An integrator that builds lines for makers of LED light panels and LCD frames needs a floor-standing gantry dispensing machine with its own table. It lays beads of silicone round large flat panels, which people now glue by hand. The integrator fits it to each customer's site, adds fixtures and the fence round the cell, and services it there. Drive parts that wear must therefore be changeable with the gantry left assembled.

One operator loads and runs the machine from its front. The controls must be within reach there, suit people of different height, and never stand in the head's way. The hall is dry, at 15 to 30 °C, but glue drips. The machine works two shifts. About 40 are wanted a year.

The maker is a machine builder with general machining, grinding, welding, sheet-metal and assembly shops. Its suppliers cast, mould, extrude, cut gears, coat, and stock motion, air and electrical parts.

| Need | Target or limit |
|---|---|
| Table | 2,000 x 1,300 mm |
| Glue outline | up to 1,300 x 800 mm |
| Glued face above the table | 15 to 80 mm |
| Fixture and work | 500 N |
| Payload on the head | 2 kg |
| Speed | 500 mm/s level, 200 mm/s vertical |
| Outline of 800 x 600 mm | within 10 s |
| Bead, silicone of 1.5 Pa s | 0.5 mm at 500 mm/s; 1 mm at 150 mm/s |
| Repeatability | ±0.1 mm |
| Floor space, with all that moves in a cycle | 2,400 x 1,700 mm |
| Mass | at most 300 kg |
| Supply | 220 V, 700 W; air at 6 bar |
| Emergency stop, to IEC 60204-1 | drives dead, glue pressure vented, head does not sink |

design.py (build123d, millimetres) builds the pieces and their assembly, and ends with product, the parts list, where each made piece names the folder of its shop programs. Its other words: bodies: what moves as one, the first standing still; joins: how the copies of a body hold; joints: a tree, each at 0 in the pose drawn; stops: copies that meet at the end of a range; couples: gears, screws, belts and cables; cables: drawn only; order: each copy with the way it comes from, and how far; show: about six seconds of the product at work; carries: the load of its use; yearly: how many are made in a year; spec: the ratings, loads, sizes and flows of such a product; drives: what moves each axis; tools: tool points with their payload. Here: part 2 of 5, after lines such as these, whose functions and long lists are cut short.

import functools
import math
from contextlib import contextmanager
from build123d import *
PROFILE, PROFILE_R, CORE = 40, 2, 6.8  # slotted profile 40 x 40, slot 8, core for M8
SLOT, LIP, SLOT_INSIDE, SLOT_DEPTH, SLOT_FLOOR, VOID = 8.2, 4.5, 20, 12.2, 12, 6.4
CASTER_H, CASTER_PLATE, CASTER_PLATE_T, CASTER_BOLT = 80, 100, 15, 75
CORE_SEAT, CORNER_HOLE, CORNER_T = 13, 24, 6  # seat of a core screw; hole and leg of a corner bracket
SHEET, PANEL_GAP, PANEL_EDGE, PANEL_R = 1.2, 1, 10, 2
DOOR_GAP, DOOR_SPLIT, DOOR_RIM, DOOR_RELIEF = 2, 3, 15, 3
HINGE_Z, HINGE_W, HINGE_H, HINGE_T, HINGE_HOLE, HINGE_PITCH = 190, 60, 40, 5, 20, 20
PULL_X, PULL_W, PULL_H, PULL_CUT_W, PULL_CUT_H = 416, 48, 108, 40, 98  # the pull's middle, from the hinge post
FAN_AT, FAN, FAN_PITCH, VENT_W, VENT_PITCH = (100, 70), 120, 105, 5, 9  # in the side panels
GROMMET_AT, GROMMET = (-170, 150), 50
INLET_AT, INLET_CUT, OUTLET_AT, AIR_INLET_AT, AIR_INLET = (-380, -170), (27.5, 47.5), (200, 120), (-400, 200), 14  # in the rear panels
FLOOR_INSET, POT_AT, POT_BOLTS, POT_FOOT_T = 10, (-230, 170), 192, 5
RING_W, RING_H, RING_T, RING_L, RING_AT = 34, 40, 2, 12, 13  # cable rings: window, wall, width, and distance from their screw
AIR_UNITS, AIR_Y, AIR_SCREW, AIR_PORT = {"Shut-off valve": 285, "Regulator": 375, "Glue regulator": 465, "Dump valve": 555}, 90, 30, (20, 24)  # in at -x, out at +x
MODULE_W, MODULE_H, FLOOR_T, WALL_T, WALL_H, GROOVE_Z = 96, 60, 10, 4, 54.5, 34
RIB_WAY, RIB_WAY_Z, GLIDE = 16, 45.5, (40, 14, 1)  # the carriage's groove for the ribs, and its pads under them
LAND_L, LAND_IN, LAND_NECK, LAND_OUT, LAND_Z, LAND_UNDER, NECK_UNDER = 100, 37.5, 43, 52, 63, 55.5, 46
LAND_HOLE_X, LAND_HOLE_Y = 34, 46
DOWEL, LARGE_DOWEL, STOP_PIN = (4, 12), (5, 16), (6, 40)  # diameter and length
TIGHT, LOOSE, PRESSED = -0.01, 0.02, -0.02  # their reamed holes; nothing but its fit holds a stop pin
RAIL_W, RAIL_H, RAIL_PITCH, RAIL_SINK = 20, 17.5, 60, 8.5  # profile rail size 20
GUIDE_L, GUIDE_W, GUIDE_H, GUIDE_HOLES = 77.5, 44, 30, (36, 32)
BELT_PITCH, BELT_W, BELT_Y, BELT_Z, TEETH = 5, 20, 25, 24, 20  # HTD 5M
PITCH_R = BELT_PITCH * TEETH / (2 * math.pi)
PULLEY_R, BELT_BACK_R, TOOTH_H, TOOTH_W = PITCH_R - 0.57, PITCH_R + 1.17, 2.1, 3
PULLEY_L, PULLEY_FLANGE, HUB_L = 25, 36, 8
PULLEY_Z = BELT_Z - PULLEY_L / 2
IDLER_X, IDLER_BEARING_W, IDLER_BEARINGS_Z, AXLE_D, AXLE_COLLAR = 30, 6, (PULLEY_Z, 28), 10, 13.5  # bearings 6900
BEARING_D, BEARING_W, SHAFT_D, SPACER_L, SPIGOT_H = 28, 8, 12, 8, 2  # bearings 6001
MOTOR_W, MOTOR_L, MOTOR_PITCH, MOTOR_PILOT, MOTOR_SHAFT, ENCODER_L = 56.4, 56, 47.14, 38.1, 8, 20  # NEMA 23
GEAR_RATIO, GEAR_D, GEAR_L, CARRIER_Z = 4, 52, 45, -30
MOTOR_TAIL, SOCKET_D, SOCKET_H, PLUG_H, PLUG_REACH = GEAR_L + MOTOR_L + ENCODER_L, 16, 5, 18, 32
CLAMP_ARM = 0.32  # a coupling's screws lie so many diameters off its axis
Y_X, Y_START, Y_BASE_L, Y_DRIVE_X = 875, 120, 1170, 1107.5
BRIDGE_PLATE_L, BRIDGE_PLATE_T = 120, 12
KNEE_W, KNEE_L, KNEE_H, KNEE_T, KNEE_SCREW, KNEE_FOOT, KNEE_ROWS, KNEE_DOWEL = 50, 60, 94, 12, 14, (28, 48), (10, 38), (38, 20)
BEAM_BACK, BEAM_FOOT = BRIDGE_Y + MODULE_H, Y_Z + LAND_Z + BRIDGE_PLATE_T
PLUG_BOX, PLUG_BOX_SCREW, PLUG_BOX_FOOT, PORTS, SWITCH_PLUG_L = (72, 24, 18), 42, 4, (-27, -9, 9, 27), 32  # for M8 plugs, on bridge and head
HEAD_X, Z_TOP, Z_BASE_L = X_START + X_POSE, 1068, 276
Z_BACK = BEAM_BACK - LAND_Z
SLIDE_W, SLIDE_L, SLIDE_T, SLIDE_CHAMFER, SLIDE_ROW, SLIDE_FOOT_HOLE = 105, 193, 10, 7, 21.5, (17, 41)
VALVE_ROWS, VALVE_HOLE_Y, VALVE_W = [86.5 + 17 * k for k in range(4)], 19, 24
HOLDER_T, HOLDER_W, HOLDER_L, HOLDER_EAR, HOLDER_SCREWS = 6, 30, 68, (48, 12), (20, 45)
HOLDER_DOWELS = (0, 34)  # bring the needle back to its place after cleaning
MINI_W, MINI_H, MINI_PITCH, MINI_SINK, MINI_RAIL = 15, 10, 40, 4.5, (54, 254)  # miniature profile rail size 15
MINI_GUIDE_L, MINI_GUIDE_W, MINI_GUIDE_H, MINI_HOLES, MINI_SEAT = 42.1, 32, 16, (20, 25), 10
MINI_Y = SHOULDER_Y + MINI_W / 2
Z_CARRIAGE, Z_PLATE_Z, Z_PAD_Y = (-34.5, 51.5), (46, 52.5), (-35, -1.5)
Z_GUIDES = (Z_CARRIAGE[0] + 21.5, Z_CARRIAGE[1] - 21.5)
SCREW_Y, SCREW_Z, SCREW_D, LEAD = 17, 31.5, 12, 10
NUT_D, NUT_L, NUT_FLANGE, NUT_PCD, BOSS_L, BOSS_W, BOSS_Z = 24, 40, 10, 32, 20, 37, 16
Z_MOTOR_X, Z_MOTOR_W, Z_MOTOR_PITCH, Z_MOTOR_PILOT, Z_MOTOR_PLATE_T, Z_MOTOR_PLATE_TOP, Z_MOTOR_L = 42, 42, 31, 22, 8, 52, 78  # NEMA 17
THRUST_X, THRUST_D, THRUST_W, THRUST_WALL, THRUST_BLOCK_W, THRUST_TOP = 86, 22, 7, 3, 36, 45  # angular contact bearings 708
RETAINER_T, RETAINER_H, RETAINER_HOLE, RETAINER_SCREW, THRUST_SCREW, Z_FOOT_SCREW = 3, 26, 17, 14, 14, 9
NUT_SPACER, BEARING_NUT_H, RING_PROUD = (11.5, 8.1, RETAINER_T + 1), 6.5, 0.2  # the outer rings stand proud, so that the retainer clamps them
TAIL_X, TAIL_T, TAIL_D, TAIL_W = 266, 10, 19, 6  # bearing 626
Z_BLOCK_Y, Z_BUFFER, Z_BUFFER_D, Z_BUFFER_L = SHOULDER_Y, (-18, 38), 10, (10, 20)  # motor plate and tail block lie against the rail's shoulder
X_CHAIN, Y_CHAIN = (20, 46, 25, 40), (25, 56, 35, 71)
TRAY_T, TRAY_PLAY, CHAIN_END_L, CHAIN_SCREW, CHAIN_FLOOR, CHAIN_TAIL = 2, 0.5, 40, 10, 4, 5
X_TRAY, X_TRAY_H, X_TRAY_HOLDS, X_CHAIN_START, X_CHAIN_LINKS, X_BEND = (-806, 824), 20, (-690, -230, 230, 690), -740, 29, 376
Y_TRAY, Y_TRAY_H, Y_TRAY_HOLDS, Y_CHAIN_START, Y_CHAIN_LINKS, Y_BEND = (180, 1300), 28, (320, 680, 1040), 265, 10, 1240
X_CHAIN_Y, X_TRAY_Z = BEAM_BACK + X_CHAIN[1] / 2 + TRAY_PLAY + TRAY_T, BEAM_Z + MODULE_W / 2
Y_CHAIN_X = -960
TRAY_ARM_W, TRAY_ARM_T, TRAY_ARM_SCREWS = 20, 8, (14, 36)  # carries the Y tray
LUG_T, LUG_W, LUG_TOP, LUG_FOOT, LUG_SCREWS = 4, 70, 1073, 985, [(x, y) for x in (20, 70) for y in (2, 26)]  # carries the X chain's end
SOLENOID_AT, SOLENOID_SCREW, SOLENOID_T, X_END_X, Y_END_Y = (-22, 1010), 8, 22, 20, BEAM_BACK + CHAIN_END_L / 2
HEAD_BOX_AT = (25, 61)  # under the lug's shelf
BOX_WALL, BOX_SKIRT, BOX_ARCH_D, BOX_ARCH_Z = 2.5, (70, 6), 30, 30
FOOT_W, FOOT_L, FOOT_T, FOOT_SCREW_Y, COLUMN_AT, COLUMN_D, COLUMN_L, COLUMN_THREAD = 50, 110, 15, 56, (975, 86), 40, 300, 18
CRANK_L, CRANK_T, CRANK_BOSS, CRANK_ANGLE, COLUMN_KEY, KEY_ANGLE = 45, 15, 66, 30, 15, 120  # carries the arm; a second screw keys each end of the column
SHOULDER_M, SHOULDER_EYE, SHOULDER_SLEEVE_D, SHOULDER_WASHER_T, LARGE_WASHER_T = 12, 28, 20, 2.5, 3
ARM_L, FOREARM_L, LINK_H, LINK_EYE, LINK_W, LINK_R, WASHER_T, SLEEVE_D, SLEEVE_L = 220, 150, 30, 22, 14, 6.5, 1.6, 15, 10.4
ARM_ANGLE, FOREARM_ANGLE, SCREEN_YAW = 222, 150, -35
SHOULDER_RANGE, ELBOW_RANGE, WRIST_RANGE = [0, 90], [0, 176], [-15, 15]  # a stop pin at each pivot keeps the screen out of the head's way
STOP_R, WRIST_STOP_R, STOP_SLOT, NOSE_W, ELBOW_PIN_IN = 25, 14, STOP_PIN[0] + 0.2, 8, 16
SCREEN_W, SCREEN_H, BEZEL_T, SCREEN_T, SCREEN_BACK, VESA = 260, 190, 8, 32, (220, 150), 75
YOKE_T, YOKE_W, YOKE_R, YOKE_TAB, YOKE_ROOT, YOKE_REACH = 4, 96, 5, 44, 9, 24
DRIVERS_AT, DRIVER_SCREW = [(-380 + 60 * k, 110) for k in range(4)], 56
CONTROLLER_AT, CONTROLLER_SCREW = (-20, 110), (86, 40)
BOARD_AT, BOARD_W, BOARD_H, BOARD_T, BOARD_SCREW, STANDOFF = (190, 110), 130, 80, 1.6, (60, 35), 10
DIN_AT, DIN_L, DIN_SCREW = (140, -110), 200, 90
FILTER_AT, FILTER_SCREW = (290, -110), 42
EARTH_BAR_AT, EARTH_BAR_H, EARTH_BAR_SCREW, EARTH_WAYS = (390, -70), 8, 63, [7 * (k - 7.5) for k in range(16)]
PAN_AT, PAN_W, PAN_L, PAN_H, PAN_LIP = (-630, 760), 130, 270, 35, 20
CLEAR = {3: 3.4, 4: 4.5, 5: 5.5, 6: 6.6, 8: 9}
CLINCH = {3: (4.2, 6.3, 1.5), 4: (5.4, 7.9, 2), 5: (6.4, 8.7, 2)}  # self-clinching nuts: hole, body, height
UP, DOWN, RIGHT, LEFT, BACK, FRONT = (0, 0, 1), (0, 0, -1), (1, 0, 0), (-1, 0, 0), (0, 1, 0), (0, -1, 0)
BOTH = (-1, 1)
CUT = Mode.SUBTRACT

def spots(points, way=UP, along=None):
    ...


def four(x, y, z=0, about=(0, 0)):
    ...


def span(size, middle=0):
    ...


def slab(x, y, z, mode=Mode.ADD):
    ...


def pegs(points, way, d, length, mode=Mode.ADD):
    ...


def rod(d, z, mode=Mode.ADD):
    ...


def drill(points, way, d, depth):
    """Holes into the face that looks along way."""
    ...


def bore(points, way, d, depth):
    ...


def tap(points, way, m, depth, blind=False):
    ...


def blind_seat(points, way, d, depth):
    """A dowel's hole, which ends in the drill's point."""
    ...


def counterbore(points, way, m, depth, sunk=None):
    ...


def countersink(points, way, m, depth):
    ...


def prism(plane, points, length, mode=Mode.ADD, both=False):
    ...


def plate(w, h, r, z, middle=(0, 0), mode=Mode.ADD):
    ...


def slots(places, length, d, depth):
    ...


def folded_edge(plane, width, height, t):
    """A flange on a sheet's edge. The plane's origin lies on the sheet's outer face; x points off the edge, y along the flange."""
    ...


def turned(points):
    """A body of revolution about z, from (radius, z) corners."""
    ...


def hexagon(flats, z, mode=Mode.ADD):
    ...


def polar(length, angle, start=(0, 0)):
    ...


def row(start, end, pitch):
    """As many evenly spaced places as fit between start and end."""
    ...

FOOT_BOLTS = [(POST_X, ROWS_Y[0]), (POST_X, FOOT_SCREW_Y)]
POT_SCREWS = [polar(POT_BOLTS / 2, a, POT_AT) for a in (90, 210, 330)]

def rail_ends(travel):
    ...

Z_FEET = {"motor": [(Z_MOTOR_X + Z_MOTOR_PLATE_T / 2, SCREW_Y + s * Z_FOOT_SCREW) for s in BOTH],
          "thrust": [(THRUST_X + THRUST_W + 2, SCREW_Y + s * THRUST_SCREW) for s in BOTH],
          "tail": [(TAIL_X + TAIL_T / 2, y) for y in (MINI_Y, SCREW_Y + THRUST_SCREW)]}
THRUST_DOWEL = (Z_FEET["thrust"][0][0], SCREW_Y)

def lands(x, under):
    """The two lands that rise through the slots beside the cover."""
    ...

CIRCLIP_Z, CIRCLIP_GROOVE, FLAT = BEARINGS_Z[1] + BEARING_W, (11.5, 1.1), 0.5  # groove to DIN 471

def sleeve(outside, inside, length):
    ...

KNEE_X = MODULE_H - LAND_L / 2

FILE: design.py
def make_bridge_plate():
    with BuildPart() as sole:
        slab((-LAND_L / 2, BRIDGE_PLATE_L - LAND_L / 2), span(2 * LAND_OUT), (0, BRIDGE_PLATE_T))
        counterbore(four(LAND_HOLE_X, LAND_HOLE_Y, BRIDGE_PLATE_T), UP, 5, BRIDGE_PLATE_T)
        drill([(0, s * LAND_HOLE_Y, BRIDGE_PLATE_T) for s in BOTH], UP, DOWEL[0] + LOOSE, BRIDGE_PLATE_T)
        drill([(KNEE_X + KNEE_DOWEL[0], s * KNEE_DOWEL[1], BRIDGE_PLATE_T) for s in BOTH], UP, DOWEL[0] + TIGHT, BRIDGE_PLATE_T)
        tap([(KNEE_X + x, s * KNEE_SCREW, BRIDGE_PLATE_T) for x in KNEE_FOOT for s in BOTH], UP, 6, BRIDGE_PLATE_T)
    return sole.part


def make_bridge_knee():
    """Holds the beam's back; its slots take up a difference in the Y modules' spacing."""
    with BuildPart() as knee:
        with BuildSketch(Plane.XZ) as outline:
            Polygon((0, 0), (KNEE_L, 0), (KNEE_L, KNEE_T), (KNEE_T, KNEE_T), (KNEE_T, KNEE_H), (0, KNEE_H), align=None)
            fillet([v for v in outline.vertices() if v.X == v.Y == KNEE_T], 10)
        extrude(amount=KNEE_W / 2, both=True)
        drill([(x, s * KNEE_SCREW, KNEE_T) for x in KNEE_FOOT for s in BOTH], UP, CLEAR[6], KNEE_T)
        drill([(KNEE_DOWEL[0], s * KNEE_DOWEL[1], KNEE_T) for s in BOTH], UP, DOWEL[0] + LOOSE, KNEE_T)
        slots(spots([(KNEE_T, s * KNEE_SCREW, MODULE_W / 2 + z) for z in KNEE_ROWS for s in BOTH], RIGHT, BACK), 2, CLEAR[6], KNEE_T)
        tap([(KNEE_T / 2, y, KNEE_H) for y in (-5, 5)], UP, 4, 10, blind=True)
    return knee.part


# ---- Z unit ----
NUT_X = Z_CARRIAGE[1]
NUT_BOLTS = [polar(NUT_PCD / 2, a) for a in (45, 135, 225, 315)]
MINI_SCREWS = [p for x in Z_GUIDES for p in four(MINI_HOLES[0] / 2, MINI_HOLES[1] / 2, Z_PLATE_Z[1], (x, MINI_Y))]


def make_z_carriage():
    with BuildPart() as carriage:
        slab(Z_CARRIAGE, span(2 * LAND_NECK), Z_PLATE_Z)
        lands(Z_CARRIAGE, Z_PLATE_Z[0])
        slab(Z_CARRIAGE, Z_PAD_Y, (FLOOR_T + MINI_GUIDE_H, Z_PLATE_Z[0]))
        slab((NUT_X - BOSS_L, NUT_X), span(BOSS_W, SCREW_Y), (BOSS_Z, Z_PLATE_Z[0]))
        fillet([e for e in carriage.edges().filter_by(Axis.Z) if abs(e.center().X - NUT_X + BOSS_L) + abs(e.center().Y - Z_PAD_Y[1]) < 0.01 and e.center().Z > SCREW_Z], 5.2)
        bore([(NUT_X, SCREW_Y, SCREW_Z)], RIGHT, NUT_D + 0.2, BOSS_L)
        tap([(NUT_X, SCREW_Y + y, SCREW_Z + z) for y, z in NUT_BOLTS], RIGHT, 4, 12, blind=True)
        counterbore(MINI_SCREWS, UP, 3, Z_PLATE_Z[1] - FLOOR_T - MINI_GUIDE_H, MINI_SEAT)
        tap(four(SLIDE_ROW, LAND_HOLE_Y, LAND_Z), UP, 5, LAND_Z - LAND_UNDER)
        drill([(0, s * LAND_HOLE_Y, LAND_Z) for s in BOTH], UP, LARGE_DOWEL[0] + TIGHT, LAND_Z - LAND_UNDER)
    return carriage.part


def standing(feet):
    tap([(x, y, FLOOR_T) for x, y in Z_FEET[feet]], DOWN, 4, 8, blind=True)


Z_MOTOR_BOLTS = [(Z_MOTOR_X + Z_MOTOR_PLATE_T, y, z) for y, z, _ in four(Z_MOTOR_PITCH / 2, Z_MOTOR_PITCH / 2, 0, (SCREW_Y, SCREW_Z))]


def make_z_motor_plate():
    face = Z_MOTOR_X + Z_MOTOR_PLATE_T
    with BuildPart() as wall:
        slab((Z_MOTOR_X, face), (Z_BLOCK_Y, SCREW_Y + Z_MOTOR_W / 2), (FLOOR_T, Z_MOTOR_PLATE_TOP))
        bore([(Z_MOTOR_X, SCREW_Y, SCREW_Z)], LEFT, Z_MOTOR_PILOT + 0.1, Z_MOTOR_PLATE_T)
        drill(Z_MOTOR_BOLTS, RIGHT, CLEAR[3], Z_MOTOR_PLATE_T)
        tap([(face, *Z_BUFFER)], RIGHT, 4, Z_MOTOR_PLATE_T)
        standing("motor")
    return wall.part


RETAINER_BOLTS = [(SCREW_Y + s * RETAINER_SCREW, SCREW_Z) for s in BOTH]


def make_thrust_block():
    face, seat = THRUST_X + RING_PROUD, 2 * THRUST_W - RING_PROUD
    with BuildPart() as block:
        slab((face, face + seat + THRUST_WALL), span(THRUST_BLOCK_W, SCREW_Y), (FLOOR_T, THRUST_TOP))
        bore([(face, SCREW_Y, SCREW_Z)], LEFT, THRUST_D, seat)
        drill([(face, SCREW_Y, SCREW_Z)], LEFT, RETAINER_HOLE, seat + THRUST_WALL)
        tap([(face, y, z) for y, z in RETAINER_BOLTS], LEFT, 3, 8, blind=True)
        standing("thrust")
        blind_seat([(*THRUST_DOWEL, FLOOR_T)], DOWN, DOWEL[0] + TIGHT, DOWEL[1] / 2 + 1)
    return block.part


def make_bearing_retainer():
    with BuildPart() as ring:
        plate(THRUST_BLOCK_W, RETAINER_H, 3, (0, RETAINER_T))
        rod(RETAINER_HOLE, (0, RETAINER_T), CUT)
        drill([(s * RETAINER_SCREW, 0, RETAINER_T) for s in BOTH], UP, CLEAR[3], RETAINER_T)
    return ring.part


def make_nut_spacer():
    return sleeve(*NUT_SPACER)


def make_tail_block():
    with BuildPart() as block:
        slab((TAIL_X, TAIL_X + TAIL_T), (Z_BLOCK_Y, SCREW_Y + THRUST_BLOCK_W / 2), (FLOOR_T, THRUST_TOP))
        bore([(TAIL_X, SCREW_Y, SCREW_Z)], LEFT, TAIL_D, TAIL_W + 0.5)
        drill([(TAIL_X, SCREW_Y, SCREW_Z)], LEFT, TAIL_D - 4, TAIL_T)
        tap([(TAIL_X, *Z_BUFFER)], LEFT, 4, TAIL_T)
        standing("tail")
    return block.part


def make_slide_plate():
    top, w, c = Z_CARRIAGE[0], SLIDE_W / 2, SLIDE_CHAMFER
    with BuildPart() as slide:
        prism(Plane.XY, [(top, -w), (top + SLIDE_L - c, -w), (top + SLIDE_L, c - w), (top + SLIDE_L, w - c), (top + SLIDE_L - c, w), (top, w)], SLIDE_T)
        drill([(k * SLIDE_ROW, s * LAND_HOLE_Y, SLIDE_T) for k in (-1, 1, 2) for s in BOTH], UP, CLEAR[5], SLIDE_T)
        drill([(0, s * LAND_HOLE_Y, SLIDE_T) for s in BOTH], UP, LARGE_DOWEL[0] + LOOSE, SLIDE_T)
        drill([(VALVE_ROWS[1] + x, 0, SLIDE_T) for x in HOLDER_DOWELS], UP, DOWEL[0] + TIGHT, SLIDE_T)
        drill([(top + SLIDE_L - SLIDE_FOOT_HOLE[0], s * SLIDE_FOOT_HOLE[1], SLIDE_T) for s in BOTH], UP, CLEAR[5], SLIDE_T)
        tap([(x, s * VALVE_HOLE_Y, SLIDE_T) for x in VALVE_ROWS for s in BOTH], UP, 4, SLIDE_T)
    return slide.part


def make_valve_holder():
    with BuildPart() as holder:
        with BuildSketch() as outline:
            Rectangle(HOLDER_EAR[1], HOLDER_EAR[0])
            Rectangle(HOLDER_L, HOLDER_W, align=(Align.MIN, Align.CENTER))
            fillet([v for v in outline.vertices() if abs(v.X - HOLDER_EAR[1] / 2) + abs(abs(v.Y) - HOLDER_W / 2) < 0.01], 3.2)
        extrude(amount=HOLDER_T)
        drill([(0, s * VALVE_HOLE_Y, HOLDER_T) for s in BOTH], UP, CLEAR[4], HOLDER_T)
        countersink([(x, 0, 0) for x in HOLDER_SCREWS], DOWN, 4, HOLDER_T)
        drill([(x, 0, 0) for x in HOLDER_DOWELS], DOWN, DOWEL[0] + LOOSE, HOLDER_T)
    return holder.part


# ---- Chain trays and lugs ----
def trough(length, width, height, t):
    with BuildSketch(Plane.YZ) as section:
        with Locations((0, height)):
            RectangleRounded(width, 2 * height, 2 * t)
            RectangleRounded(width - 2 * t, 2 * (height - t), t, mode=CUT)
            Rectangle(width, height, align=(Align.CENTER, Align.MIN), mode=CUT)
    extrude(section.sketch, amount=length)


def tray_width(chain):
    return chain[1] + 2 * (TRAY_PLAY + TRAY_T)


def tray(ends, chain, height, holds, start):
    trough(ends[1] - ends[0], tray_width(chain), height, TRAY_T)
    drill([(x - ends[0], 0, TRAY_T) for x in holds], UP, CLEAR[4], TRAY_T)
    drill([(start + CHAIN_SCREW - ends[0], s * CHAIN_SCREW, TRAY_T) for s in BOTH], UP, CLEAR[4], TRAY_T)


def make_x_tray():
    with BuildPart() as way:
        tray(X_TRAY, X_CHAIN, X_TRAY_H, X_TRAY_HOLDS, X_CHAIN_START)
    return way.part


def make_y_tray():
    with BuildPart() as way:
        tray(Y_TRAY, Y_CHAIN, Y_TRAY_H, Y_TRAY_HOLDS, Y_CHAIN_START)
    return way.part


TRAY_ARM_REACH = -Y_CHAIN_X - Y_X
TRAY_ARM = (TRAY_ARM_SCREWS[0] - 10, TRAY_ARM_REACH + 25)


def make_tray_arm():
    with BuildPart() as arm:
        slab(span(TRAY_ARM_W), TRAY_ARM, (-TRAY_ARM_T, 0))
        drill([(0, y, 0) for y in TRAY_ARM_SCREWS], UP, CLEAR[5], TRAY_ARM_T)
        tap([(0, TRAY_ARM_REACH, 0)], UP, 4, TRAY_ARM_T)
    return arm.part


LUG_REACH = X_CHAIN_Y - Z_BACK + X_CHAIN[1] / 2 + 2
LUG_BOLTS = [(y, Z_TOP - x - LUG_TOP) for x, y in LUG_SCREWS]
SOLENOID_BOLTS = [(SOLENOID_AT[0] + s * SOLENOID_SCREW, SOLENOID_AT[1] - LUG_TOP) for s in BOTH]
X_END_BOLTS = [(X_END_X - CHAIN_END_L / 2 + CHAIN_SCREW, X_CHAIN_Y - Z_BACK + s * CHAIN_SCREW) for s in BOTH]


def make_x_chain_lug():
    """Its outer corner lies along x, its shelf's top on z = 0."""
    with BuildPart() as lug:
        slab(span(LUG_W), (0, LUG_REACH), (LUG_FOOT - LUG_TOP, 0))
        fillet(lug.edges().filter_by(Axis.X).group_by(Axis.Z)[-1].sort_by(Axis.Y)[0], 2 * LUG_T)
        with BuildPart(mode=CUT) as inside:
            slab(span(LUG_W), (LUG_T, LUG_REACH), (LUG_FOOT - LUG_TOP, -LUG_T))
            fillet(inside.edges().filter_by(Axis.X).group_by(Axis.Z)[-1].sort_by(Axis.Y)[0], LUG_T)
        drill([(x, 0, z) for x, z in LUG_BOLTS], FRONT, CLEAR[5], LUG_T)
        tap([(x, 0, z) for x, z in SOLENOID_BOLTS], FRONT, 3, LUG_T)
        tap([(x, y, 0) for x, y in X_END_BOLTS], UP, 4, LUG_T)
        tap([(HEAD_BOX_AT[0], HEAD_BOX_AT[1] + s * PLUG_BOX_SCREW, 0) for s in BOTH], UP, 3, LUG_T)
    return lug.part


Y_END_BOLTS = [(Y_CHAIN_X + Y_X + s * CHAIN_SCREW, Y_END_Y - BEAM_BACK - CHAIN_END_L / 2 + CHAIN_SCREW) for s in BOTH]


def make_y_chain_lug():
    left = Y_CHAIN_X + Y_X - Y_CHAIN[1] / 2
    with BuildPart() as lug:
        plate(KNEE_W / 2 - left, CHAIN_END_L, 3, (0, LUG_T), ((KNEE_W / 2 + left) / 2, Y_END_Y - BEAM_BACK))
        drill([(x, KNEE_T / 2, LUG_T) for x in (-5, 5)], UP, CLEAR[4], LUG_T)
        tap([(x, y, LUG_T) for x, y in Y_END_BOLTS], UP, 4, LUG_T)
    return lug.part


# ---- Screen arm ----
def make_column_foot():
    with BuildPart() as foot:
        slab(span(FOOT_W), (0, FOOT_L), (0, FOOT_T))
        drill([(x - COLUMN_AT[0], y, FOOT_T) for x, y in FOOT_BOLTS], UP, CLEAR[8], FOOT_T)
        countersink([(0, COLUMN_AT[1], 0)], DOWN, 8, FOOT_T)
        counterbore([(*polar(COLUMN_KEY, KEY_ANGLE, (0, COLUMN_AT[1])), 0)], DOWN, 5, FOOT_T)
    return foot.part


def make_column():
    with BuildPart() as column:
        rod(COLUMN_D, (0, COLUMN_L))
        for z, way in ((0, DOWN), (COLUMN_L, UP)):
            tap([(0, 0, z)], way, 8, COLUMN_THREAD, blind=True)
            tap([(COLUMN_KEY, 0, z)], way, 5, 13, blind=True)
    return column.part


SHOULDER_STOPS = [ARM_ANGLE - CRANK_ANGLE + end for end in SHOULDER_RANGE]
WRIST_STOPS = [FOREARM_ANGLE - 180 - SCREEN_YAW - end for end in WRIST_RANGE[::-1]]
NOSE_ANGLE = ARM_ANGLE - 180 - FOREARM_ANGLE + math.degrees(math.asin((NOSE_W + STOP_PIN[0]) / 2 / STOP_R))


def stop_slot(pivot, radius, angles):
    """The way of a stop pin, in the sketch that is being drawn."""
    SlotArc(Edge.make_three_point_arc(*[polar(radius, a, pivot) for a in (angles[0], sum(angles) / 2, angles[1])]), STOP_SLOT, mode=CUT)


def make_arm_crank():
    with BuildPart() as crank:
        with BuildSketch() as outline:
            Circle(COLUMN_D / 2)
            Rectangle(CRANK_L, COLUMN_D, align=(Align.MIN, Align.CENTER))
            with Locations((CRANK_L, 0)):
                Circle(CRANK_BOSS / 2)
            fillet([v for v in outline.vertices() if v.X > 1 and abs(abs(v.Y) - COLUMN_D / 2) < 0.01], LINK_R)
            stop_slot((CRANK_L, 0), STOP_R, SHOULDER_STOPS)
        extrude(amount=CRANK_T)
        countersink([(0, 0, CRANK_T)], UP, 8, CRANK_T)
        tap([(CRANK_L, 0, CRANK_T)], UP, SHOULDER_M, CRANK_T)
        drill([(*polar(COLUMN_KEY, KEY_ANGLE - CRANK_ANGLE), CRANK_T)], UP, CLEAR[5], CRANK_T)
    return crank.part


PIVOT_BORE, SHOULDER_BORE, SHOULDER_SLEEVE_L = 8.2, SHOULDER_M + 0.2, LINK_H + 2 * (SLEEVE_L + WASHER_T)


def link(length, eye, hole, nose=False):
    with BuildSketch() as outline:
        Rectangle(length, LINK_W, align=(Align.MIN, Align.CENTER))
        Circle(eye / 2)
        with Locations((length, 0)):
            Circle(LINK_EYE / 2)
        if nose:
            SlotCenterPoint(polar(STOP_R / 2 + 1, NOSE_ANGLE), (0, 0), NOSE_W)
        on_eyes = [v for v in outline.vertices() if abs(math.hypot(v.X, v.Y) - eye / 2) * abs(math.hypot(v.X - length, v.Y) - LINK_EYE / 2) < 0.01]
        fillet([v for v in on_eyes if abs(v.Y) > 1], LINK_R)
    extrude(outline.sketch, amount=LINK_H)
    drill([(0, 0, LINK_H)], UP, hole, LINK_H)


def make_arm_link():
    """Its nose meets the elbow's stop pin."""
    with BuildPart() as bar:
        link(FOREARM_L, LINK_EYE, PIVOT_BORE, nose=True)
        drill([(FOREARM_L, 0, LINK_H)], UP, PIVOT_BORE, LINK_H)
        drill([(FOREARM_L - WRIST_STOP_R, 0, LINK_H)], UP, STOP_PIN[0] + PRESSED, LINK_H)
    return bar.part


def make_upper_link():
    with BuildPart() as bar:
        link(ARM_L, SHOULDER_EYE, SHOULDER_BORE)
        drill([(ARM_L, 0, LINK_H)], UP, PIVOT_BORE, LINK_H)
    return bar.part


def make_lower_link():
    with BuildPart() as bar:
        link(ARM_L, SHOULDER_EYE, SHOULDER_BORE)
        tap([(ARM_L, 0, LINK_H)], UP, 8, LINK_H)
        drill([(ARM_L, 0, LINK_H)], UP, CLEAR[8], 0.6 * LINK_H)  # takes the bolt's plain shank
        drill([(x, 0, LINK_H) for x in (STOP_R, ARM_L - STOP_R)], UP, STOP_PIN[0] + PRESSED, LINK_H)
    return bar.part


def make_elbow_sleeve():
    return sleeve(SLEEVE_D, PIVOT_BORE, SLEEVE_L)


def make_shoulder_sleeve():
    return sleeve(SHOULDER_SLEEVE_D, SHOULDER_BORE, SHOULDER_SLEEVE_L)


YOKE_TAB_AT = Pos(0, YOKE_ROOT, -2 * YOKE_T) * Rot(-90, 0, 0) * Pos(0, 0, YOKE_T)  # the tab's underside, where the bend ends


def make_screen_yoke():
    """Its face, with VESA 75 holes, lies on z = 0 against the screen's back; the tab lies level on the arm."""
    t = YOKE_T
    with BuildPart() as yoke:
        plate(YOKE_W, YOKE_W, YOKE_R, (-t, 0))
        slab(span(YOKE_TAB + 2 * t), (YOKE_ROOT - t, YOKE_W), (-t, 0), CUT)
        slab(span(YOKE_TAB), (0, YOKE_ROOT), (-t, 0))
        with BuildSketch(Plane.XZ.offset(-YOKE_ROOT)):
            Rectangle(YOKE_TAB, t, align=(Align.CENTER, Align.MAX))
        revolve(axis=Axis((0, YOKE_ROOT, -2 * t), LEFT), revolution_arc=90)
        with BuildSketch(Plane(YOKE_TAB_AT)):
            Rectangle(YOKE_TAB, YOKE_REACH, align=(Align.CENTER, Align.MIN))
            with Locations((0, YOKE_REACH)):
                Circle(YOKE_TAB / 2)
                Circle(CLEAR[8] / 2, mode=CUT)
            stop_slot((0, YOKE_REACH), WRIST_STOP_R, WRIST_STOPS)
        extrude(amount=t)
        drill(four(VESA / 2, VESA / 2), UP, CLEAR[4], t)
    return yoke.part


PAN_BACK_W, PAN_LIP_Z = PAN_W - 6 * SHEET, (4 * SHEET, PAN_H)


def make_spares_pan():
    """The folded tray that lies on the table."""
    with BuildPart() as pan:
        trough(PAN_L, PAN_W, PAN_H, SHEET)
        folded_edge(Plane((PAN_L, 0, 0), RIGHT, FRONT), PAN_BACK_W, PAN_H, SHEET)
        folded_edge(Plane((0, PAN_W / 2, sum(PAN_LIP_Z) / 2), LEFT, UP), PAN_LIP_Z[1] - PAN_LIP_Z[0], PAN_LIP, SHEET)
    return pan.part


# ---- Standard parts ----
HEADS = {"ISO4762": {3: (5.5, 3, 2.5), 4: (7, 4, 3), 5: (8.5, 5, 4), 6: (10, 6, 5), 8: (13, 8, 6), 12: (18, 12, 10)},  # diameter, height, key
         "ISO7380": {3: (5.7, 1.65, 2), 4: (7.6, 2.2, 2.5), 5: (9.5, 2.75, 3), 6: (10.5, 3.3, 4), 8: (14, 4.4, 5)},
         "ISO10642": {m: (2.24 * m, 0.62 * m, key) for m, key in ((3, 2), (4, 2.5), (5, 3), (6, 4), (8, 5))}}


def make_screw(standard, m, length):
    (d, h, key), r = HEADS[standard][m], m / 2
    head = {"ISO4762": [(r, 0), (d / 2, 0), (d / 2, 0.9 * h), (0.45 * d, h), (0, h)],
            "ISO7380": [(r, 0), (d / 2, 0), (d / 2, 0.15 * h), (0.42 * d, 0.55 * h), (0.22 * d, h), (0, h)],
            "ISO10642": [(r, -h), (d / 2, 0), (0, 0)]}[standard]
    with BuildPart() as screw:
        turned([(0, -length), (0.8 * r, -length), (r, 0.2 * r - length), *head])
        hexagon(key, (head[-1][1] - 0.55 * h, head[-1][1]), CUT)
    return screw.part


def make_nut(m, flats, height):
    with BuildPart() as nut:
        hexagon(flats, (0, height))
        rod(m, (0, height), CUT)
    return nut.part


def make_lock_nut():
    with BuildPart() as nut:
        hexagon(13, (0, 6.8))
        rod(12.2, (6.8, 9.2))
        rod(8, (0, 9.2), CUT)
    return nut.part


def make_bearing_nut():
    with BuildPart() as nut:
        plate(14, 14, 2.5, (0, BEARING_NUT_H))
        rod(8, (0, BEARING_NUT_H), CUT)
        drill([(0, 7, BEARING_NUT_H / 2)], BACK, 3, 1)  # its set screw
    return nut.part


def make_clinch_nut(m):
    shank, body, height = CLINCH[m]
    with BuildPart() as nut:
        rod(body, (0, height))
        rod(shank, (-0.9, 0))
        rod(m, (-0.9, height), CUT)
    return nut.part


STUD_FLANGE_T, LUG_RING_T, TOOTHED_T = 1, 0.8, 0.8


def make_weld_stud():
    with BuildPart() as stud:
        turned([(0, 0), (2.75, 0), (2.75, STUD_FLANGE_T), (1.75, STUD_FLANGE_T), (1.75, 2), (2, 2), (2, 7.6), (1.6, 8), (0, 8)])
    return stud.part


def make_set_screw():
    with BuildPart() as screw:
        rod(4, (-6, 0))
        hexagon(2, (-2, 0), CUT)
    return screw.part


def make_dowel(d, length):
    with BuildPart() as pin:
        rod(d, (0, length))
        chamfer(pin.edges().filter_by(GeomType.CIRCLE), d / 10)
    return pin.part


def make_disc_spring(outside, inside, t, height):
    """As it sits, pressed down from its free height."""
    with BuildPart() as disc:
        turned([(outside / 2, 0), (outside / 2, t), (inside / 2, height), (inside / 2, height - t)])
    return disc.part


def make_inner_ring(d, shoulder, width):
    return sleeve(shoulder, d, width)


def make_outer_ring(shoulder, outside, width):
    r, land = shoulder / 2 + 0.1, outside / 2 - (outside - shoulder) / 4
    with BuildPart() as ring:
        turned([(r, 0.3), (land, 0.3), (land, 0), (outside / 2, 0), (outside / 2, width), (land, width), (land, width - 0.3), (r, width - 0.3)])
    return ring.part


def make_circlip():
    with BuildPart() as ring:
        with BuildSketch():
            with Locations((0, 0.3)):
                Circle(7.2)
            with Locations((0, -7.2)):
                Rectangle(10, 3)
            Circle(CIRCLIP_GROOVE[0] / 2, mode=CUT)
            Rectangle(3.3, 10, align=(Align.CENTER, Align.MAX), mode=CUT)
        extrude(amount=1)
    return ring.part


def make_slot_nut(m):
    """The profile's face is z = 0, its slot runs along x."""
    side = [(3.9, 1.2 - LIP), (3.9, -LIP), (6.75, -LIP), (6.75, -LIP - 4), (4.35, -LIP - 6.4)]
    with BuildPart() as nut:
        prism(Plane.YZ.offset(-8), side + [(-y, z) for y, z in side[::-1]], 22)
        rod(m, (-SLOT_DEPTH, 0), CUT)
    return nut.part

def make_panel_block():
    """Slides into the slot from the profile's end; the panel lies on its -y end."""
    side = [(3.9, -LIP), (9.8, -LIP), (9.8, -LIP - 1.5), (6.5, -LIP - 5)]
    with BuildPart() as block:
        prism(Plane.YZ, side + [(-y, z) for y, z in side[::-1]], 3.9, both=True)
        slab(span(7.8), span(7.8), (-LIP, 0))
        slab(span(16), (SHEET - PROFILE / 2, 8), (0, 16))
        drill([(0, SHEET - PROFILE / 2, PANEL_EDGE)], FRONT, 4, 12)
    return block.part


def make_corner_bracket():
    with BuildPart() as bracket:
        prism(Plane.XZ, [(0, 0), (PROFILE, 0), (PROFILE, CORNER_T), (CORNER_T, PROFILE), (0, PROFILE)], 14, both=True)
        slab((CORNER_T, PROFILE), span(22), (CORNER_T, PROFILE), CUT)
        drill([(CORNER_HOLE, 0, CORNER_T)], UP, CLEAR[8], CORNER_T)
        drill([(CORNER_T, 0, CORNER_HOLE)], RIGHT, CLEAR[8], CORNER_T)
    return bracket.part


# ---- Bought units of the cabinet ----
WHEEL_D, WHEEL_W, WHEEL_X, PAD_X = 48, 22, 35, -14


def make_caster_body():
    """Stands on the floor and swivels about z; the wheel trails along x."""
    with BuildPart() as body:
        with BuildSketch(Plane.XZ) as cheek:
            with BuildLine():
                Polyline((WHEEL_X - 10, 20), (8, 30), (14, 70), (WHEEL_X, 70), (WHEEL_X + 10.5, 28))
                ThreePointArc((WHEEL_X + 10.5, 28), (WHEEL_X + 4, 14.8), (WHEEL_X - 10, 20))
            make_face()
        extrude(amount=20, both=True)
        slab((0, 60), span(WHEEL_W + 3), (0, 56), CUT)
        pegs([(0, 0, 68)], UP, 66, 8)
        pegs([(PAD_X, 0, 24)], UP, 64, 18)
        slab((PAD_X - 32, PAD_X - 24), span(18), (40, 70))
        slab((PAD_X - 32, 0), span(18), (68, 76))
        slab((WHEEL_X - WHEEL_D / 2 - 2, 60), span(WHEEL_W + 3), (0, 53), CUT)
        pegs([(PAD_X, 0, 24)], UP, 16, 18, CUT)
        pegs([(WHEEL_X, -21, WHEEL_D / 2)], BACK, 8, 42, CUT)
    return body.part


def make_caster_stem():
    with BuildPart() as stem:
        rod(58, (76, CASTER_H))
        rod(12, (CASTER_H, CASTER_H + CASTER_PLATE_T - 1))
    return stem.part


def make_caster_wheel():
    with BuildPart() as wheel:
        pegs([(WHEEL_X, -WHEEL_W / 2, WHEEL_D / 2)], BACK, WHEEL_D, WHEEL_W)
        fillet(wheel.edges().filter_by(GeomType.CIRCLE), 5)
        pegs([(WHEEL_X, -21, WHEEL_D / 2)], BACK, 8, 42)
    return wheel.part


def make_caster_pad():
    with BuildPart() as pad:
        pegs([(PAD_X, 0, 0)], UP, 44, 12)
    return pad.part


def make_caster_jack():
    with BuildPart() as jack:
        pegs([(PAD_X, 0, 12)], UP, 16, 32)
        with BuildSketch(Plane.XY.offset(44)):
            with Locations((PAD_X, 0)):
                Circle(22)
                with PolarLocations(23, 10):
                    Circle(3.5, mode=CUT)
        extrude(amount=18)
    return jack.part


HINGE_AXIS = (DOOR_GAP / 2, 0, -HINGE_T)  # in the door's coordinates


def hinge_leaf(side, knuckles):
    x = HINGE_AXIS[0]
    with BuildPart() as leaf:
        plate(HINGE_W / 2 + side * -x, HINGE_H, 3, (-HINGE_T, 0), (side * HINGE_W / 4 + x / 2, 0))
        pegs([(x, -HINGE_H / 2, -HINGE_T)], BACK, 2 * HINGE_T + 0.4, HINGE_H, CUT)
        for y in knuckles:
            pegs([(x, y[0], -HINGE_T)], BACK, 2 * HINGE_T - 0.4, y[1] - y[0])
            slab((x, x + side * 8), y, (-HINGE_T, -0.2))
        pegs([(x, -HINGE_H / 2, -HINGE_T)], BACK, 4.1 if side > 0 else 4, HINGE_H, CUT if side > 0 else Mode.ADD)
        countersink([(side * HINGE_HOLE, s * HINGE_PITCH / 2, -HINGE_T) for s in BOTH], DOWN, 5, HINGE_T)
    return leaf.part


def make_post_leaf():
    return hinge_leaf(-1, [(-HINGE_H / 2, -8), (8, HINGE_H / 2)])


def make_door_leaf():
    return hinge_leaf(1, [(-7.9, 7.9)])


def make_door_pull():
    with BuildPart() as pull:
        plate(PULL_W, PULL_H, 4, (-2.5, 0))
        plate(PULL_CUT_W - 0.2, PULL_CUT_H - 0.2, 2.5, (0, 14))
        plate(PULL_CUT_W - 3, PULL_CUT_H - 3, 1.5, (0, 12.5), mode=CUT)
        plate(PULL_CUT_W - 12, PULL_CUT_H - 8, 3, (-2.5, 0), (-3, 0), CUT)
        for s in BOTH:
            x = s * (PULL_CUT_W / 2 - 0.1)
            prism(Plane.XZ, [(x, SHEET), (x + s * 0.7, SHEET), (x, SHEET + 5)], 15, both=True)
    return pull.part


def make_door_catch():
    """The rail's face is z = 0; the magnet's poles reach the door's inner face."""
    with BuildPart() as catch:
        slab(span(30), (DOOR_RIM + 0.5 - PROFILE / 2, 10), (0, 20))
        slab(span(30), (SHEET - PROFILE / 2, 0), (7, 20))
        counterbore([(0, 0, 20)], UP, 5, 20, 10.5)
    return catch.part


def make_grommet():
    r = GROMMET / 2
    with BuildPart() as ring:
        turned([(r - 4, -2), (r + 3, -2), (r + 3, 0), (r, 0), (r, SHEET), (r + 3, SHEET), (r + 3, SHEET + 2), (r - 4, SHEET + 2)])
    return ring.part


def make_bush(d, wall):
    """Lines a cable's hole; its head lies on z = 0."""
    with BuildPart() as bush:
        turned([(d / 2 - 1, 1), (d / 2 + 1, 1), (d / 2 + 1, 0), (d / 2, 0), (d / 2, -wall), (d / 2 + 0.8, -wall), (d / 2 - 0.3, -wall - 1.5), (d / 2 - 1, -wall - 1.5)])
    return bush.part


def make_hole_plug():
    """Closes the spare hole in the second stop button's box; its head lies on z = 0."""
    r, wall = 22.3 / 2, BOX_WALL
    with BuildPart() as plug:
        turned([(0, 1), (r + 1, 1), (r + 1, 0), (r, 0), (r, -wall), (r + 0.8, -wall), (r - 0.3, -wall - 1.5), (0, -wall - 1.5)])
    return plug.part


def make_cable_ring():
    """Cables run along x through its window; its screw is at the origin."""
    with BuildPart() as ring:
        with BuildSketch(Plane.YZ.offset(RING_AT)):
            with Locations((0, RING_T + RING_H / 2)):
                RectangleRounded(RING_W + 2 * RING_T, RING_H + 2 * RING_T, 2 * RING_T)
                RectangleRounded(RING_W, RING_H, RING_T, mode=CUT)
        extrude(amount=RING_L / 2, both=True)
        slab((-RING_L / 2, RING_AT), span(16), (0, RING_T))
        drill([(0, 0, RING_T)], UP, CLEAR[4], RING_T)
    return ring.part


def make_fan():
    with BuildPart() as fan:
        plate(FAN, FAN, 6, (0, 25))
        rod(FAN - 4.4, (0, 25), CUT)
        rod(42, (0, 23))
        with PolarLocations(FAN / 4, 4, 45):
            Box(FAN / 2, 5, 3, align=(Align.CENTER, Align.CENTER, Align.MIN))
        with Locations((0, 0, 14)), PolarLocations(38, 7):
            Box(36, 24, 1.5, rotation=(35, 0, 0))
        drill(four(FAN_PITCH / 2, FAN_PITCH / 2, 25), UP, 4.3, 25)
    return fan.part


def make_mains_inlet():
    w, h = INLET_CUT[0] - 0.2, INLET_CUT[1] - 0.2
    with BuildPart() as inlet:
        plate(31, 51.5, 2, (0, 3))
        plate(w, h, 1.5, (-24, 0))
        plate(w - 3, 17, 2, (-14, 3), (0, -13), CUT)
        pegs([(-7, -14, -14), (7, -14, -14), (0, -10, -14)], UP, 3, 13)
        slab(span(18), span(13, 14), (3, 6))
        for s in BOTH:
            prism(Plane.XZ, [(s * w / 2, -SHEET), (s * (w / 2 + 0.7), -SHEET), (s * w / 2, -SHEET - 5)], 6, both=True)
    return inlet.part


def make_air_inlet():
    with BuildPart() as union:
        hexagon(17, (0, 4))
        rod(AIR_INLET, (-20, 14))
        rod(8, (-20, 14), CUT)
    return union.part


def make_supply(length, width, height, screw, m):
    with BuildPart() as supply:
        slab(span(length), span(width), (0, height))
        slab((length / 2 - 17, length / 2), span(width - 4), (height / 2, height), CUT)
        with Locations((length / 2 - 9, 0, height / 2)), GridLocations(0, 9.5, 1, 7):
            Cylinder(3, 5)
        with Locations((-10, 0, height)), GridLocations(length / 12, 0, 8, 1):
            Box(4, 0.7 * width, 2, mode=CUT)
        drill(four(*screw), DOWN, m, 5)
    return supply.part


FLANGE = 3  # of the units on the back plate and the partition


def make_driver():
    with BuildPart() as driver:
        slab(span(34), span(2 * DRIVER_SCREW + 10), (0, FLANGE))
        slab(span(34), span(100), (0, 75))
        with Locations((-17, 0, 40)), GridLocations(0, 12, 1, 8):
            Box(12, 6, 70, mode=CUT)
        for y in ((-46, -14), (-8, 14), (20, 46)):  # plugs: power and motor, encoder, pulses
            slab((0, 12), y, (75, 87))
        drill([(0, s * DRIVER_SCREW, FLANGE) for s in BOTH], UP, CLEAR[4], FLANGE)
    return driver.part


def make_controller():
    with BuildPart() as controller:
        plate(2 * CONTROLLER_SCREW[0] + 12, 110, 3, (0, FLANGE))
        plate(160, 110, 3, (0, 32))
        for s in BOTH:
            slab(span(140), span(10, s * 47), (32, 42))
        slab(span(14, 68), span(32), (32, 40))
        drill(four(*CONTROLLER_SCREW, FLANGE), UP, CLEAR[4], FLANGE)
    return controller.part


def make_filter():
    with BuildPart() as can:
        plate(20, 2 * FILTER_SCREW + 12, 5, (0, FLANGE))
        plate(50, 68, 4, (0, 30))
        drill([(0, s * FILTER_SCREW, FLANGE) for s in BOTH], UP, CLEAR[4], FLANGE)
    return can.part


def make_din_rail():
    side = [(13.5, 0), (13.5, 6.5), (17.5, 6.5), (17.5, 7.5), (12.5, 7.5), (12.5, 1)]  # EN 60715, 35 x 7.5
    with BuildPart() as rail:
        prism(Plane.YZ, side + [(-y, z) for y, z in side[::-1]], DIN_L / 2, both=True)
        drill([(s * DIN_SCREW, 0, 1) for s in BOTH], UP, CLEAR[4], 1)
    return rail.part


def make_din_unit(width, height, depth):
    with BuildPart() as unit:
        slab(span(width), span(height), (4, 0.7 * depth))
        slab(span(width), span(45), (4, depth))
        slab(span(width), span(35), (6.5, 7.5), CUT)
        slab(span(width), span(34), (4, 7.5), CUT)
        drill([(k * width / 4, s * (height / 2 - 8), 0.7 * depth) for s in BOTH for k in BOTH], UP, 5, 4)
    return unit.part


def air_unit():
    """Stands along y, with its ports on x."""
    plate(2 * AIR_SCREW + 14, 24, 3, (0, FLANGE))
    slab(span(2 * AIR_PORT[0]), span(40), (0, 2 * AIR_PORT[1]))
    drill([(s * AIR_SCREW, 0, FLANGE) for s in BOTH], UP, CLEAR[4], FLANGE)


def make_regulator(bowl):
    with BuildPart() as regulator:
        air_unit()
        pegs([(0, 20, 28)], BACK, 30, 40)
        pegs([(0, -20, 28)], FRONT, 34, bowl)
        rod(40, (48, 68))
    return regulator.part


def make_shut_off_valve():
    with BuildPart() as valve:
        air_unit()
        pegs([(0, 20, 24)], BACK, 36, 12)
        slab(span(44), (32, 50), span(8, 24))  # its knob, with the hole for a padlock
        drill([(12, 41, 28)], UP, 8, 8)
        pegs([(0, -20, 24)], FRONT, 14, 25)  # silencer
    return valve.part


def make_dump_valve():
    with BuildPart() as valve:
        air_unit()
        slab(span(22), (20, 55), (8, 38))  # coil
        pegs([(0, -20, 24)], FRONT, 14, 25)  # silencer
    return valve.part


POT_H = 270


def make_glue_pot():
    foot = POT_BOLTS / 2 + 8
    with BuildPart() as pot:
        turned([(0, 0), (foot, 0), (foot, POT_FOOT_T), (70, POT_FOOT_T), (70, POT_H - 24), (88, POT_H - 24), (88, POT_H), (0, POT_H), (0, POT_H - 8), (67, POT_H - 8), (67, 12), (0, 12)])
        pegs([(*polar(78, a), POT_H) for a in (45, 135, 225, 315)], UP, 18, 22)
        pegs([(0, 0, POT_H), (40, 0, POT_H)], UP, 14, 20)
        drill([(x - POT_AT[0], y - POT_AT[1], 0) for x, y in POT_SCREWS], DOWN, CLEAR[5], POT_FOOT_T)
    return pot.part


def make_earth_terminal():
    with BuildPart() as terminal:
        rod(8, (0, LUG_RING_T))
        slab((0, 10), span(4), (0, LUG_RING_T))
        pegs([(9, 0, 2.5)], RIGHT, 5, 11)
        rod(4.3, (0, LUG_RING_T), CUT)
    return terminal.part


def make_earth_bar():
    h = EARTH_BAR_H
    with BuildPart() as bar:
        slab(span(2 * EARTH_BAR_SCREW + 12), span(h), (0, h))
        pegs([(x, 0, h) for x in EARTH_WAYS], UP, 5.5, 3)
        drill([(x, -h / 2, h / 2) for x in EARTH_WAYS], FRONT, 4, h)
        drill([(s * EARTH_BAR_SCREW, 0, h) for s in BOTH], UP, CLEAR[4], h)
    return bar.part


def make_standoff():
    with BuildPart() as post:
        hexagon(5.5, (0, STANDOFF))
        rod(3, (-6, 0))
        rod(3, (STANDOFF - 6, STANDOFF), CUT)
    return post.part


# ---- Bought units of the axes ----
def rail_section(width, height, waist, play=0):
    w, n, h = width / 2 + play, waist / 2 + play, height
    side = [(w, 0), (w, 0.45 * h), (n, 0.58 * h), (n, 0.68 * h), (w, 0.8 * h), (w, h + play)]
    return side + [(-y, z) for y, z in side[::-1]]


def guide_rail(ends, section, pitch, m, sink):
    height = max(z for _, z in section)
    with BuildPart() as rail:
        prism(Plane.YZ.offset(ends[0]), section, ends[1] - ends[0])
        counterbore([(x, 0, height) for x in row(*ends, pitch)], UP, m, height, sink)
    return rail.part


def guide_block(length, width, height, gap, section, holes, m):
    with BuildPart() as block:
        slab(span(0.65 * length), span(width), (gap, height))
        slab(span(length), span(width - 1), (gap, height - 1))
        prism(Plane.YZ, section, length, CUT, both=True)
        drill(four(holes[0] / 2, holes[1] / 2, height), UP, m, m + 1)
    return block.part


def make_rail(travel):
    return guide_rail(rail_ends(travel), rail_section(RAIL_W, RAIL_H, 14.6), RAIL_PITCH, 5, RAIL_SINK)


def make_guide():
    return guide_block(GUIDE_L, GUIDE_W, GUIDE_H, 4.6, rail_section(RAIL_W, RAIL_H, 14.6, 0.05), GUIDE_HOLES, 5)


def make_z_rail():
    return guide_rail(MINI_RAIL, rail_section(MINI_W, MINI_H, 12.6), MINI_PITCH, 3, MINI_SINK)


def make_z_guide():
    return guide_block(MINI_GUIDE_L, MINI_GUIDE_W, MINI_GUIDE_H, 4, rail_section(MINI_W, MINI_H, 12.6, 0.05), MINI_HOLES, 3)


def make_belt(centres):
    """Round the idler at the origin and the pulley at x = centres."""
    def point(s, r):
        half = centres + math.pi * PITCH_R
        side, s = (1, s) if 0 <= s < half else (-1, (s - half) % half)
        turn = max(s - centres, 0) / PITCH_R
        return centres / 2 + side * (min(s, centres) - centres / 2 + r * math.sin(turn)), side * r * math.cos(turn)

    tooth = [(-1.4, PULLEY_R + 0.04), (-0.7, PULLEY_R - 1.9), (0.7, PULLEY_R - 1.9), (1.4, PULLEY_R + 0.04)]
    with BuildPart() as belt:
        with BuildSketch():
            SlotCenterPoint((centres / 2, 0), (0, 0), 2 * BELT_BACK_R)
            Polygon(*[point(k * BELT_PITCH + s, r) for k in range(round(2 * centres / BELT_PITCH) + TEETH) for s, r in tooth][::-1], align=None, mode=CUT)
        extrude(amount=BELT_W / 2, both=True)
    return belt.part


def make_cover_glide():
    with BuildPart() as pad:
        plate(*GLIDE[:2], 2, (0, GLIDE[2]))
    return pad.part


def toothed_wheel():
    rod(PULLEY_FLANGE, (0, PULLEY_L))
    with BuildSketch(Plane.XY.offset(1.5)) as gap:
        Circle(PULLEY_FLANGE / 2)
        Circle(PULLEY_R, mode=CUT)
        with PolarLocations(PULLEY_R, TEETH):
            SlotOverall(2 * TOOTH_H + 0.1, TOOTH_W + 0.2)
    extrude(gap.sketch, amount=PULLEY_L - 3, mode=CUT)


def make_pulley():
    with BuildPart() as pulley:
        toothed_wheel()
        rod(23, (-HUB_L, 0))
        rod(SHAFT_D, (-HUB_L, PULLEY_L), CUT)
        for way in (RIGHT, BACK):
            pegs([(0, 0, -HUB_L / 2)], way, 4, 12, CUT)
    return pulley.part


def make_idler():
    with BuildPart() as idler:
        toothed_wheel()
        rod(19, (0, PULLEY_L), CUT)
        rod(21.99, (0, IDLER_BEARING_W), CUT)
        rod(21.99, (IDLER_BEARINGS_Z[1] - PULLEY_Z, PULLEY_L), CUT)
    return idler.part


def octagon(width, corner, z):
    a, b = width / 2, width / 2 - corner
    prism(Plane.XY.offset(min(z)), [(a, -b), (a, b), (b, a), (-b, a), (-a, b), (-a, -b), (-b, -a), (b, -a)], abs(z[1] - z[0]))


def make_motor():
    """Gearbox, motor and encoder in a row. Flange on z = 0, shaft up; the socket is on its tail."""
    with BuildPart() as motor:
        octagon(MOTOR_W, 2, (-5, 0))
        rod(GEAR_D, (-GEAR_L, -5))
        octagon(MOTOR_W, 16, (-GEAR_L - MOTOR_L, -GEAR_L))
        rod(50, (-MOTOR_TAIL, -GEAR_L - MOTOR_L))
        rod(SOCKET_D, (-MOTOR_TAIL - SOCKET_H, -MOTOR_TAIL))
        rod(MOTOR_PILOT, (0, 1.6))
        rod(MOTOR_SHAFT + 0.2, (-GEAR_L - MOTOR_L, 1.6), CUT)
        rod(36.4, (CARRIER_Z - 0.2, CARRIER_Z + 16.2), CUT)
        rod(36.4, (16 - GEAR_L - MOTOR_L, -GEAR_L - 16), CUT)
        drill(four(MOTOR_PITCH / 2, MOTOR_PITCH / 2), UP, 5.1, 5)
    return motor.part


def make_motor_rotor():
    with BuildPart() as rotor:
        rod(MOTOR_SHAFT, (0.2 - GEAR_L - MOTOR_L, CARRIER_Z - 0.5))
        rod(36, (16.2 - GEAR_L - MOTOR_L, -GEAR_L - 16.2))
    return rotor.part


def make_gearbox_output():
    with BuildPart() as carrier:
        rod(36, (CARRIER_Z, CARRIER_Z + 16))
        rod(MOTOR_SHAFT, (CARRIER_Z, 21))
    return carrier.part


def make_z_motor():
    with BuildPart() as motor:
        octagon(Z_MOTOR_W, 4, (-48, 0))
        octagon(Z_MOTOR_W - 1, 5, (-Z_MOTOR_L, -48))  # brake and encoder
        rod(SOCKET_D, (-Z_MOTOR_L - SOCKET_H, -Z_MOTOR_L))
        rod(Z_MOTOR_PILOT, (0, 2))
        rod(5.2, (-48, 2), CUT)
        rod(24.4, (-40, -8), CUT)
        drill(four(Z_MOTOR_PITCH / 2, Z_MOTOR_PITCH / 2), UP, 3, 4.5)
    return motor.part


def make_z_motor_rotor():
    with BuildPart() as rotor:
        rod(5, (-47.8, 20))
        rod(24, (-39.8, -8.2))
    return rotor.part


def make_motor_plug():
    """Its ring screws onto a motor's socket; its cable leaves along x."""
    with BuildPart() as plug:
        rod(19, (0, 10))
        rod(15, (10, PLUG_H + 7))
        pegs([(0, 0, PLUG_H)], RIGHT, 13, PLUG_REACH)
        rod(SOCKET_D, (0, SOCKET_H + 1), CUT)
    return plug.part


def make_plug_box():
    """Its own cable leaves along -x."""
    length, width, height = PLUG_BOX
    with BuildPart() as box:
        plate(2 * PLUG_BOX_SCREW + 12, width, 3, (0, PLUG_BOX_FOOT))
        plate(length, width, 3, (0, height))
        drill([(x, 0, height) for x in PORTS], UP, 8, 7)
        drill([(s * PLUG_BOX_SCREW, 0, PLUG_BOX_FOOT) for s in BOTH], UP, CLEAR[3], PLUG_BOX_FOOT)
    return box.part


def make_switch_plug():
    with BuildPart() as plug:
        turned([(0, -6), (4, -6), (4, 0), (5, 0), (5, 22), (3, SWITCH_PLUG_L), (0, SWITCH_PLUG_L)])
    return plug.part


def coupling_screws(d, length):
    """Where the heads of its two clamp screws seat; they come in from -y."""
    return [(CLAMP_ARM * d, -3, z) for z in (4, length - 4)]


def make_coupling(d, length, bores):
    with BuildPart() as coupling:
        rod(d, (0, length))
        rod(bores[0], (0, length / 2), CUT)
        rod(bores[1], (length / 2, length), CUT)
        for z in ((0, 8.5), (length - 8.5, length)):
            slab((0, d), span(1), z, CUT)
        for z in (8.5, length - 8.5):
            slab((0, d), span(d), span(0.8, z), CUT)
        seats = coupling_screws(d, length)
        pegs(seats, FRONT, 5.8, d, CUT)
        pegs(seats, BACK, CLEAR[3], 3, CUT)
        pegs(seats, BACK, 3, d, CUT)
    return coupling.part


SCREW_SHOULDER, SCREW_TOP, LOCK_THREAD = THRUST_X + 2 * THRUST_W, 64, (75, 85)


def make_ball_screw():
    """Along z, with the Z base's x as its z."""
    with BuildPart() as screw:
        rod(6, (SCREW_TOP, TAIL_X + TAIL_W + 2))
        rod(8, (LOCK_THREAD[0], SCREW_SHOULDER))
        rod(SCREW_D, (SCREW_SHOULDER, TAIL_X - 1))
        rod(9, (TAIL_X - 1, TAIL_X))
    return screw.part


def make_ball_nut():
    with BuildPart() as nut:
        rod(40, (0, NUT_FLANGE))
        slab(span(40), span(30), (0, NUT_FLANGE), Mode.INTERSECT)
        rod(NUT_D, (NUT_FLANGE - NUT_L, 0))
        rod(SCREW_D + 0.4, (-NUT_L, NUT_L), CUT)
        drill([(x, y, NUT_FLANGE) for x, y in NUT_BOLTS], UP, CLEAR[4], NUT_FLANGE)
    return nut.part


def make_buffer(d, length):
    with BuildPart() as buffer:
        turned([(0, -6), (2, -6), (2, 0), (d / 2, 0), (d / 2, length - 1), (d / 2 - 1, length), (0, length)])
    return buffer.part


def make_switch():
    with BuildPart() as switch:
        slab(span(26), span(8), (0, 12))
        drill([(0, 0, 0)], DOWN, 3, 7)
    return switch.part


def straight_links(chain, x, z, bars):
    height, width, pitch, _ = chain
    for s in BOTH:
        prism(Plane.YZ.offset(x[0]), [(s * (width / 2 - y), z + up) for y, up in ((3, 0), (1, 0), (0, 1), (0, height), (3, height))][::s], x[1] - x[0])
    if bars:
        with Locations(*[(x[1] - (k + 0.5) * pitch, 0, z + up) for k in range(bars) for up in (3.25, height - 0.75)]):
            Box(0.6 * pitch, width - 2, 1.5)
        with Locations(*[(x[1] - (k + 1) * pitch, 0, z + height) for k in range(bars)]):
            Box(2, width, 0.7 * height, mode=CUT)


def chain_foot(chain):
    slab((0, 2 * CHAIN_SCREW), span(chain[1] - 2), (0, CHAIN_FLOOR))
    drill([(CHAIN_SCREW, s * CHAIN_SCREW, CHAIN_FLOOR) for s in BOTH], UP, CLEAR[4], CHAIN_FLOOR)


def make_chain_run(chain, links):
    """The links that never leave the tray, with the fixed end."""
    with BuildPart() as run:
        straight_links(chain, (0, links * chain[2]), 0, links - 1)
        chain_foot(chain)
    return run.part


def make_chain_end(chain):
    height, width, pitch, _ = chain
    with BuildPart() as end:
        straight_links(chain, (0, CHAIN_END_L), 0, 0)
        chain_foot(chain)
        slab((CHAIN_END_L - 0.5 * pitch, CHAIN_END_L), span(width), (height - 1.5, height))
    return end.part


def make_chain_bend(chain, links):
    """The links in the bend, about the origin, and the last ones in the tray."""
    height, width, pitch, radius = chain
    corners = lambda r: [polar(r, 180 * k / links - 90) for k in range(links + 1)]
    with BuildPart() as bend:
        straight_links(chain, (-CHAIN_TAIL * pitch, 0), -radius - height / 2, CHAIN_TAIL)
        for s in BOTH:
            for y, thick, r in ((2, 1, radius + height / 2), (0.5, 0.5, radius + height / 2 - 1)):
                prism(Plane.XZ.offset(s * (width / 2 - y)), corners(r) + corners(radius - height / 2)[::-1], thick, both=True)
        for k in range(links):
            with Locations(*[Rot(0, 180 * (k + 0.5) / links - 90, 0) * Pos(r * math.cos(math.pi / 2 / links), 0, 0) for r in (radius - height / 2 + 1, radius + height / 2 - 2.5)]):
                Box(1.5, width - 2, 0.6 * pitch)
    return bend.part


def make_solenoid():
    with BuildPart() as valve:
        slab(span(26), (-12, 14), (0, SOLENOID_T))
        slab(span(22), (14, 44), (0, 28))
        pegs([(0, -12, 11)], FRONT, 10, 10)
        pegs([(0, 8, SOLENOID_T)], UP, 9, 8)
        drill([(s * SOLENOID_SCREW, 0, SOLENOID_T) for s in BOTH], UP, CLEAR[3], SOLENOID_T)
    return valve.part


# The valve stands along z, with the holder's screws at z = 0 and its back at +y
VALVE_INLET_Z, VALVE_BODY, VALVE_TOP, VALVE_SPIGOT, VALVE_LIFT = -13, (-60, -5), 34, 5, 1.5


def make_valve_body():
    with BuildPart() as body:
        plate(VALVE_W - 2, VALVE_W, 2, VALVE_BODY)
        rod(5, VALVE_BODY, CUT)
        for z, way in zip(VALVE_BODY, (DOWN, UP)):
            drill([(0, 0, z)], way, 12, VALVE_SPIGOT)
        drill([(0, -VALVE_W / 2, VALVE_INLET_Z)], FRONT, 5, VALVE_W / 2)
        drill([(0, VALVE_W / 2, -x) for x in HOLDER_SCREWS], BACK, 4, 7)
    return body.part


def make_valve_cylinder():
    with BuildPart() as cylinder:
        plate(VALVE_W, VALVE_W, 1, (VALVE_BODY[1], 6))
        rod(VALVE_W, (6, 19))
        hexagon(10, (19, 24))
        rod(9.8, (24, VALVE_TOP))
        rod(4, (20, VALVE_TOP), CUT)
        rod(12, (VALVE_BODY[1] - VALVE_SPIGOT + 0.5, 0))
        rod(2.02, (VALVE_BODY[0], 6), CUT)
        rod(16.02, (6, 10 + VALVE_LIFT), CUT)
    return cylinder.part


def make_valve_needle():
    """On its seat; air under its piston lifts it."""
    with BuildPart() as needle:
        rod(2, (VALVE_BODY[0] + VALVE_SPIGOT - 0.5, 6))
        rod(16, (6, 10))
    return needle.part
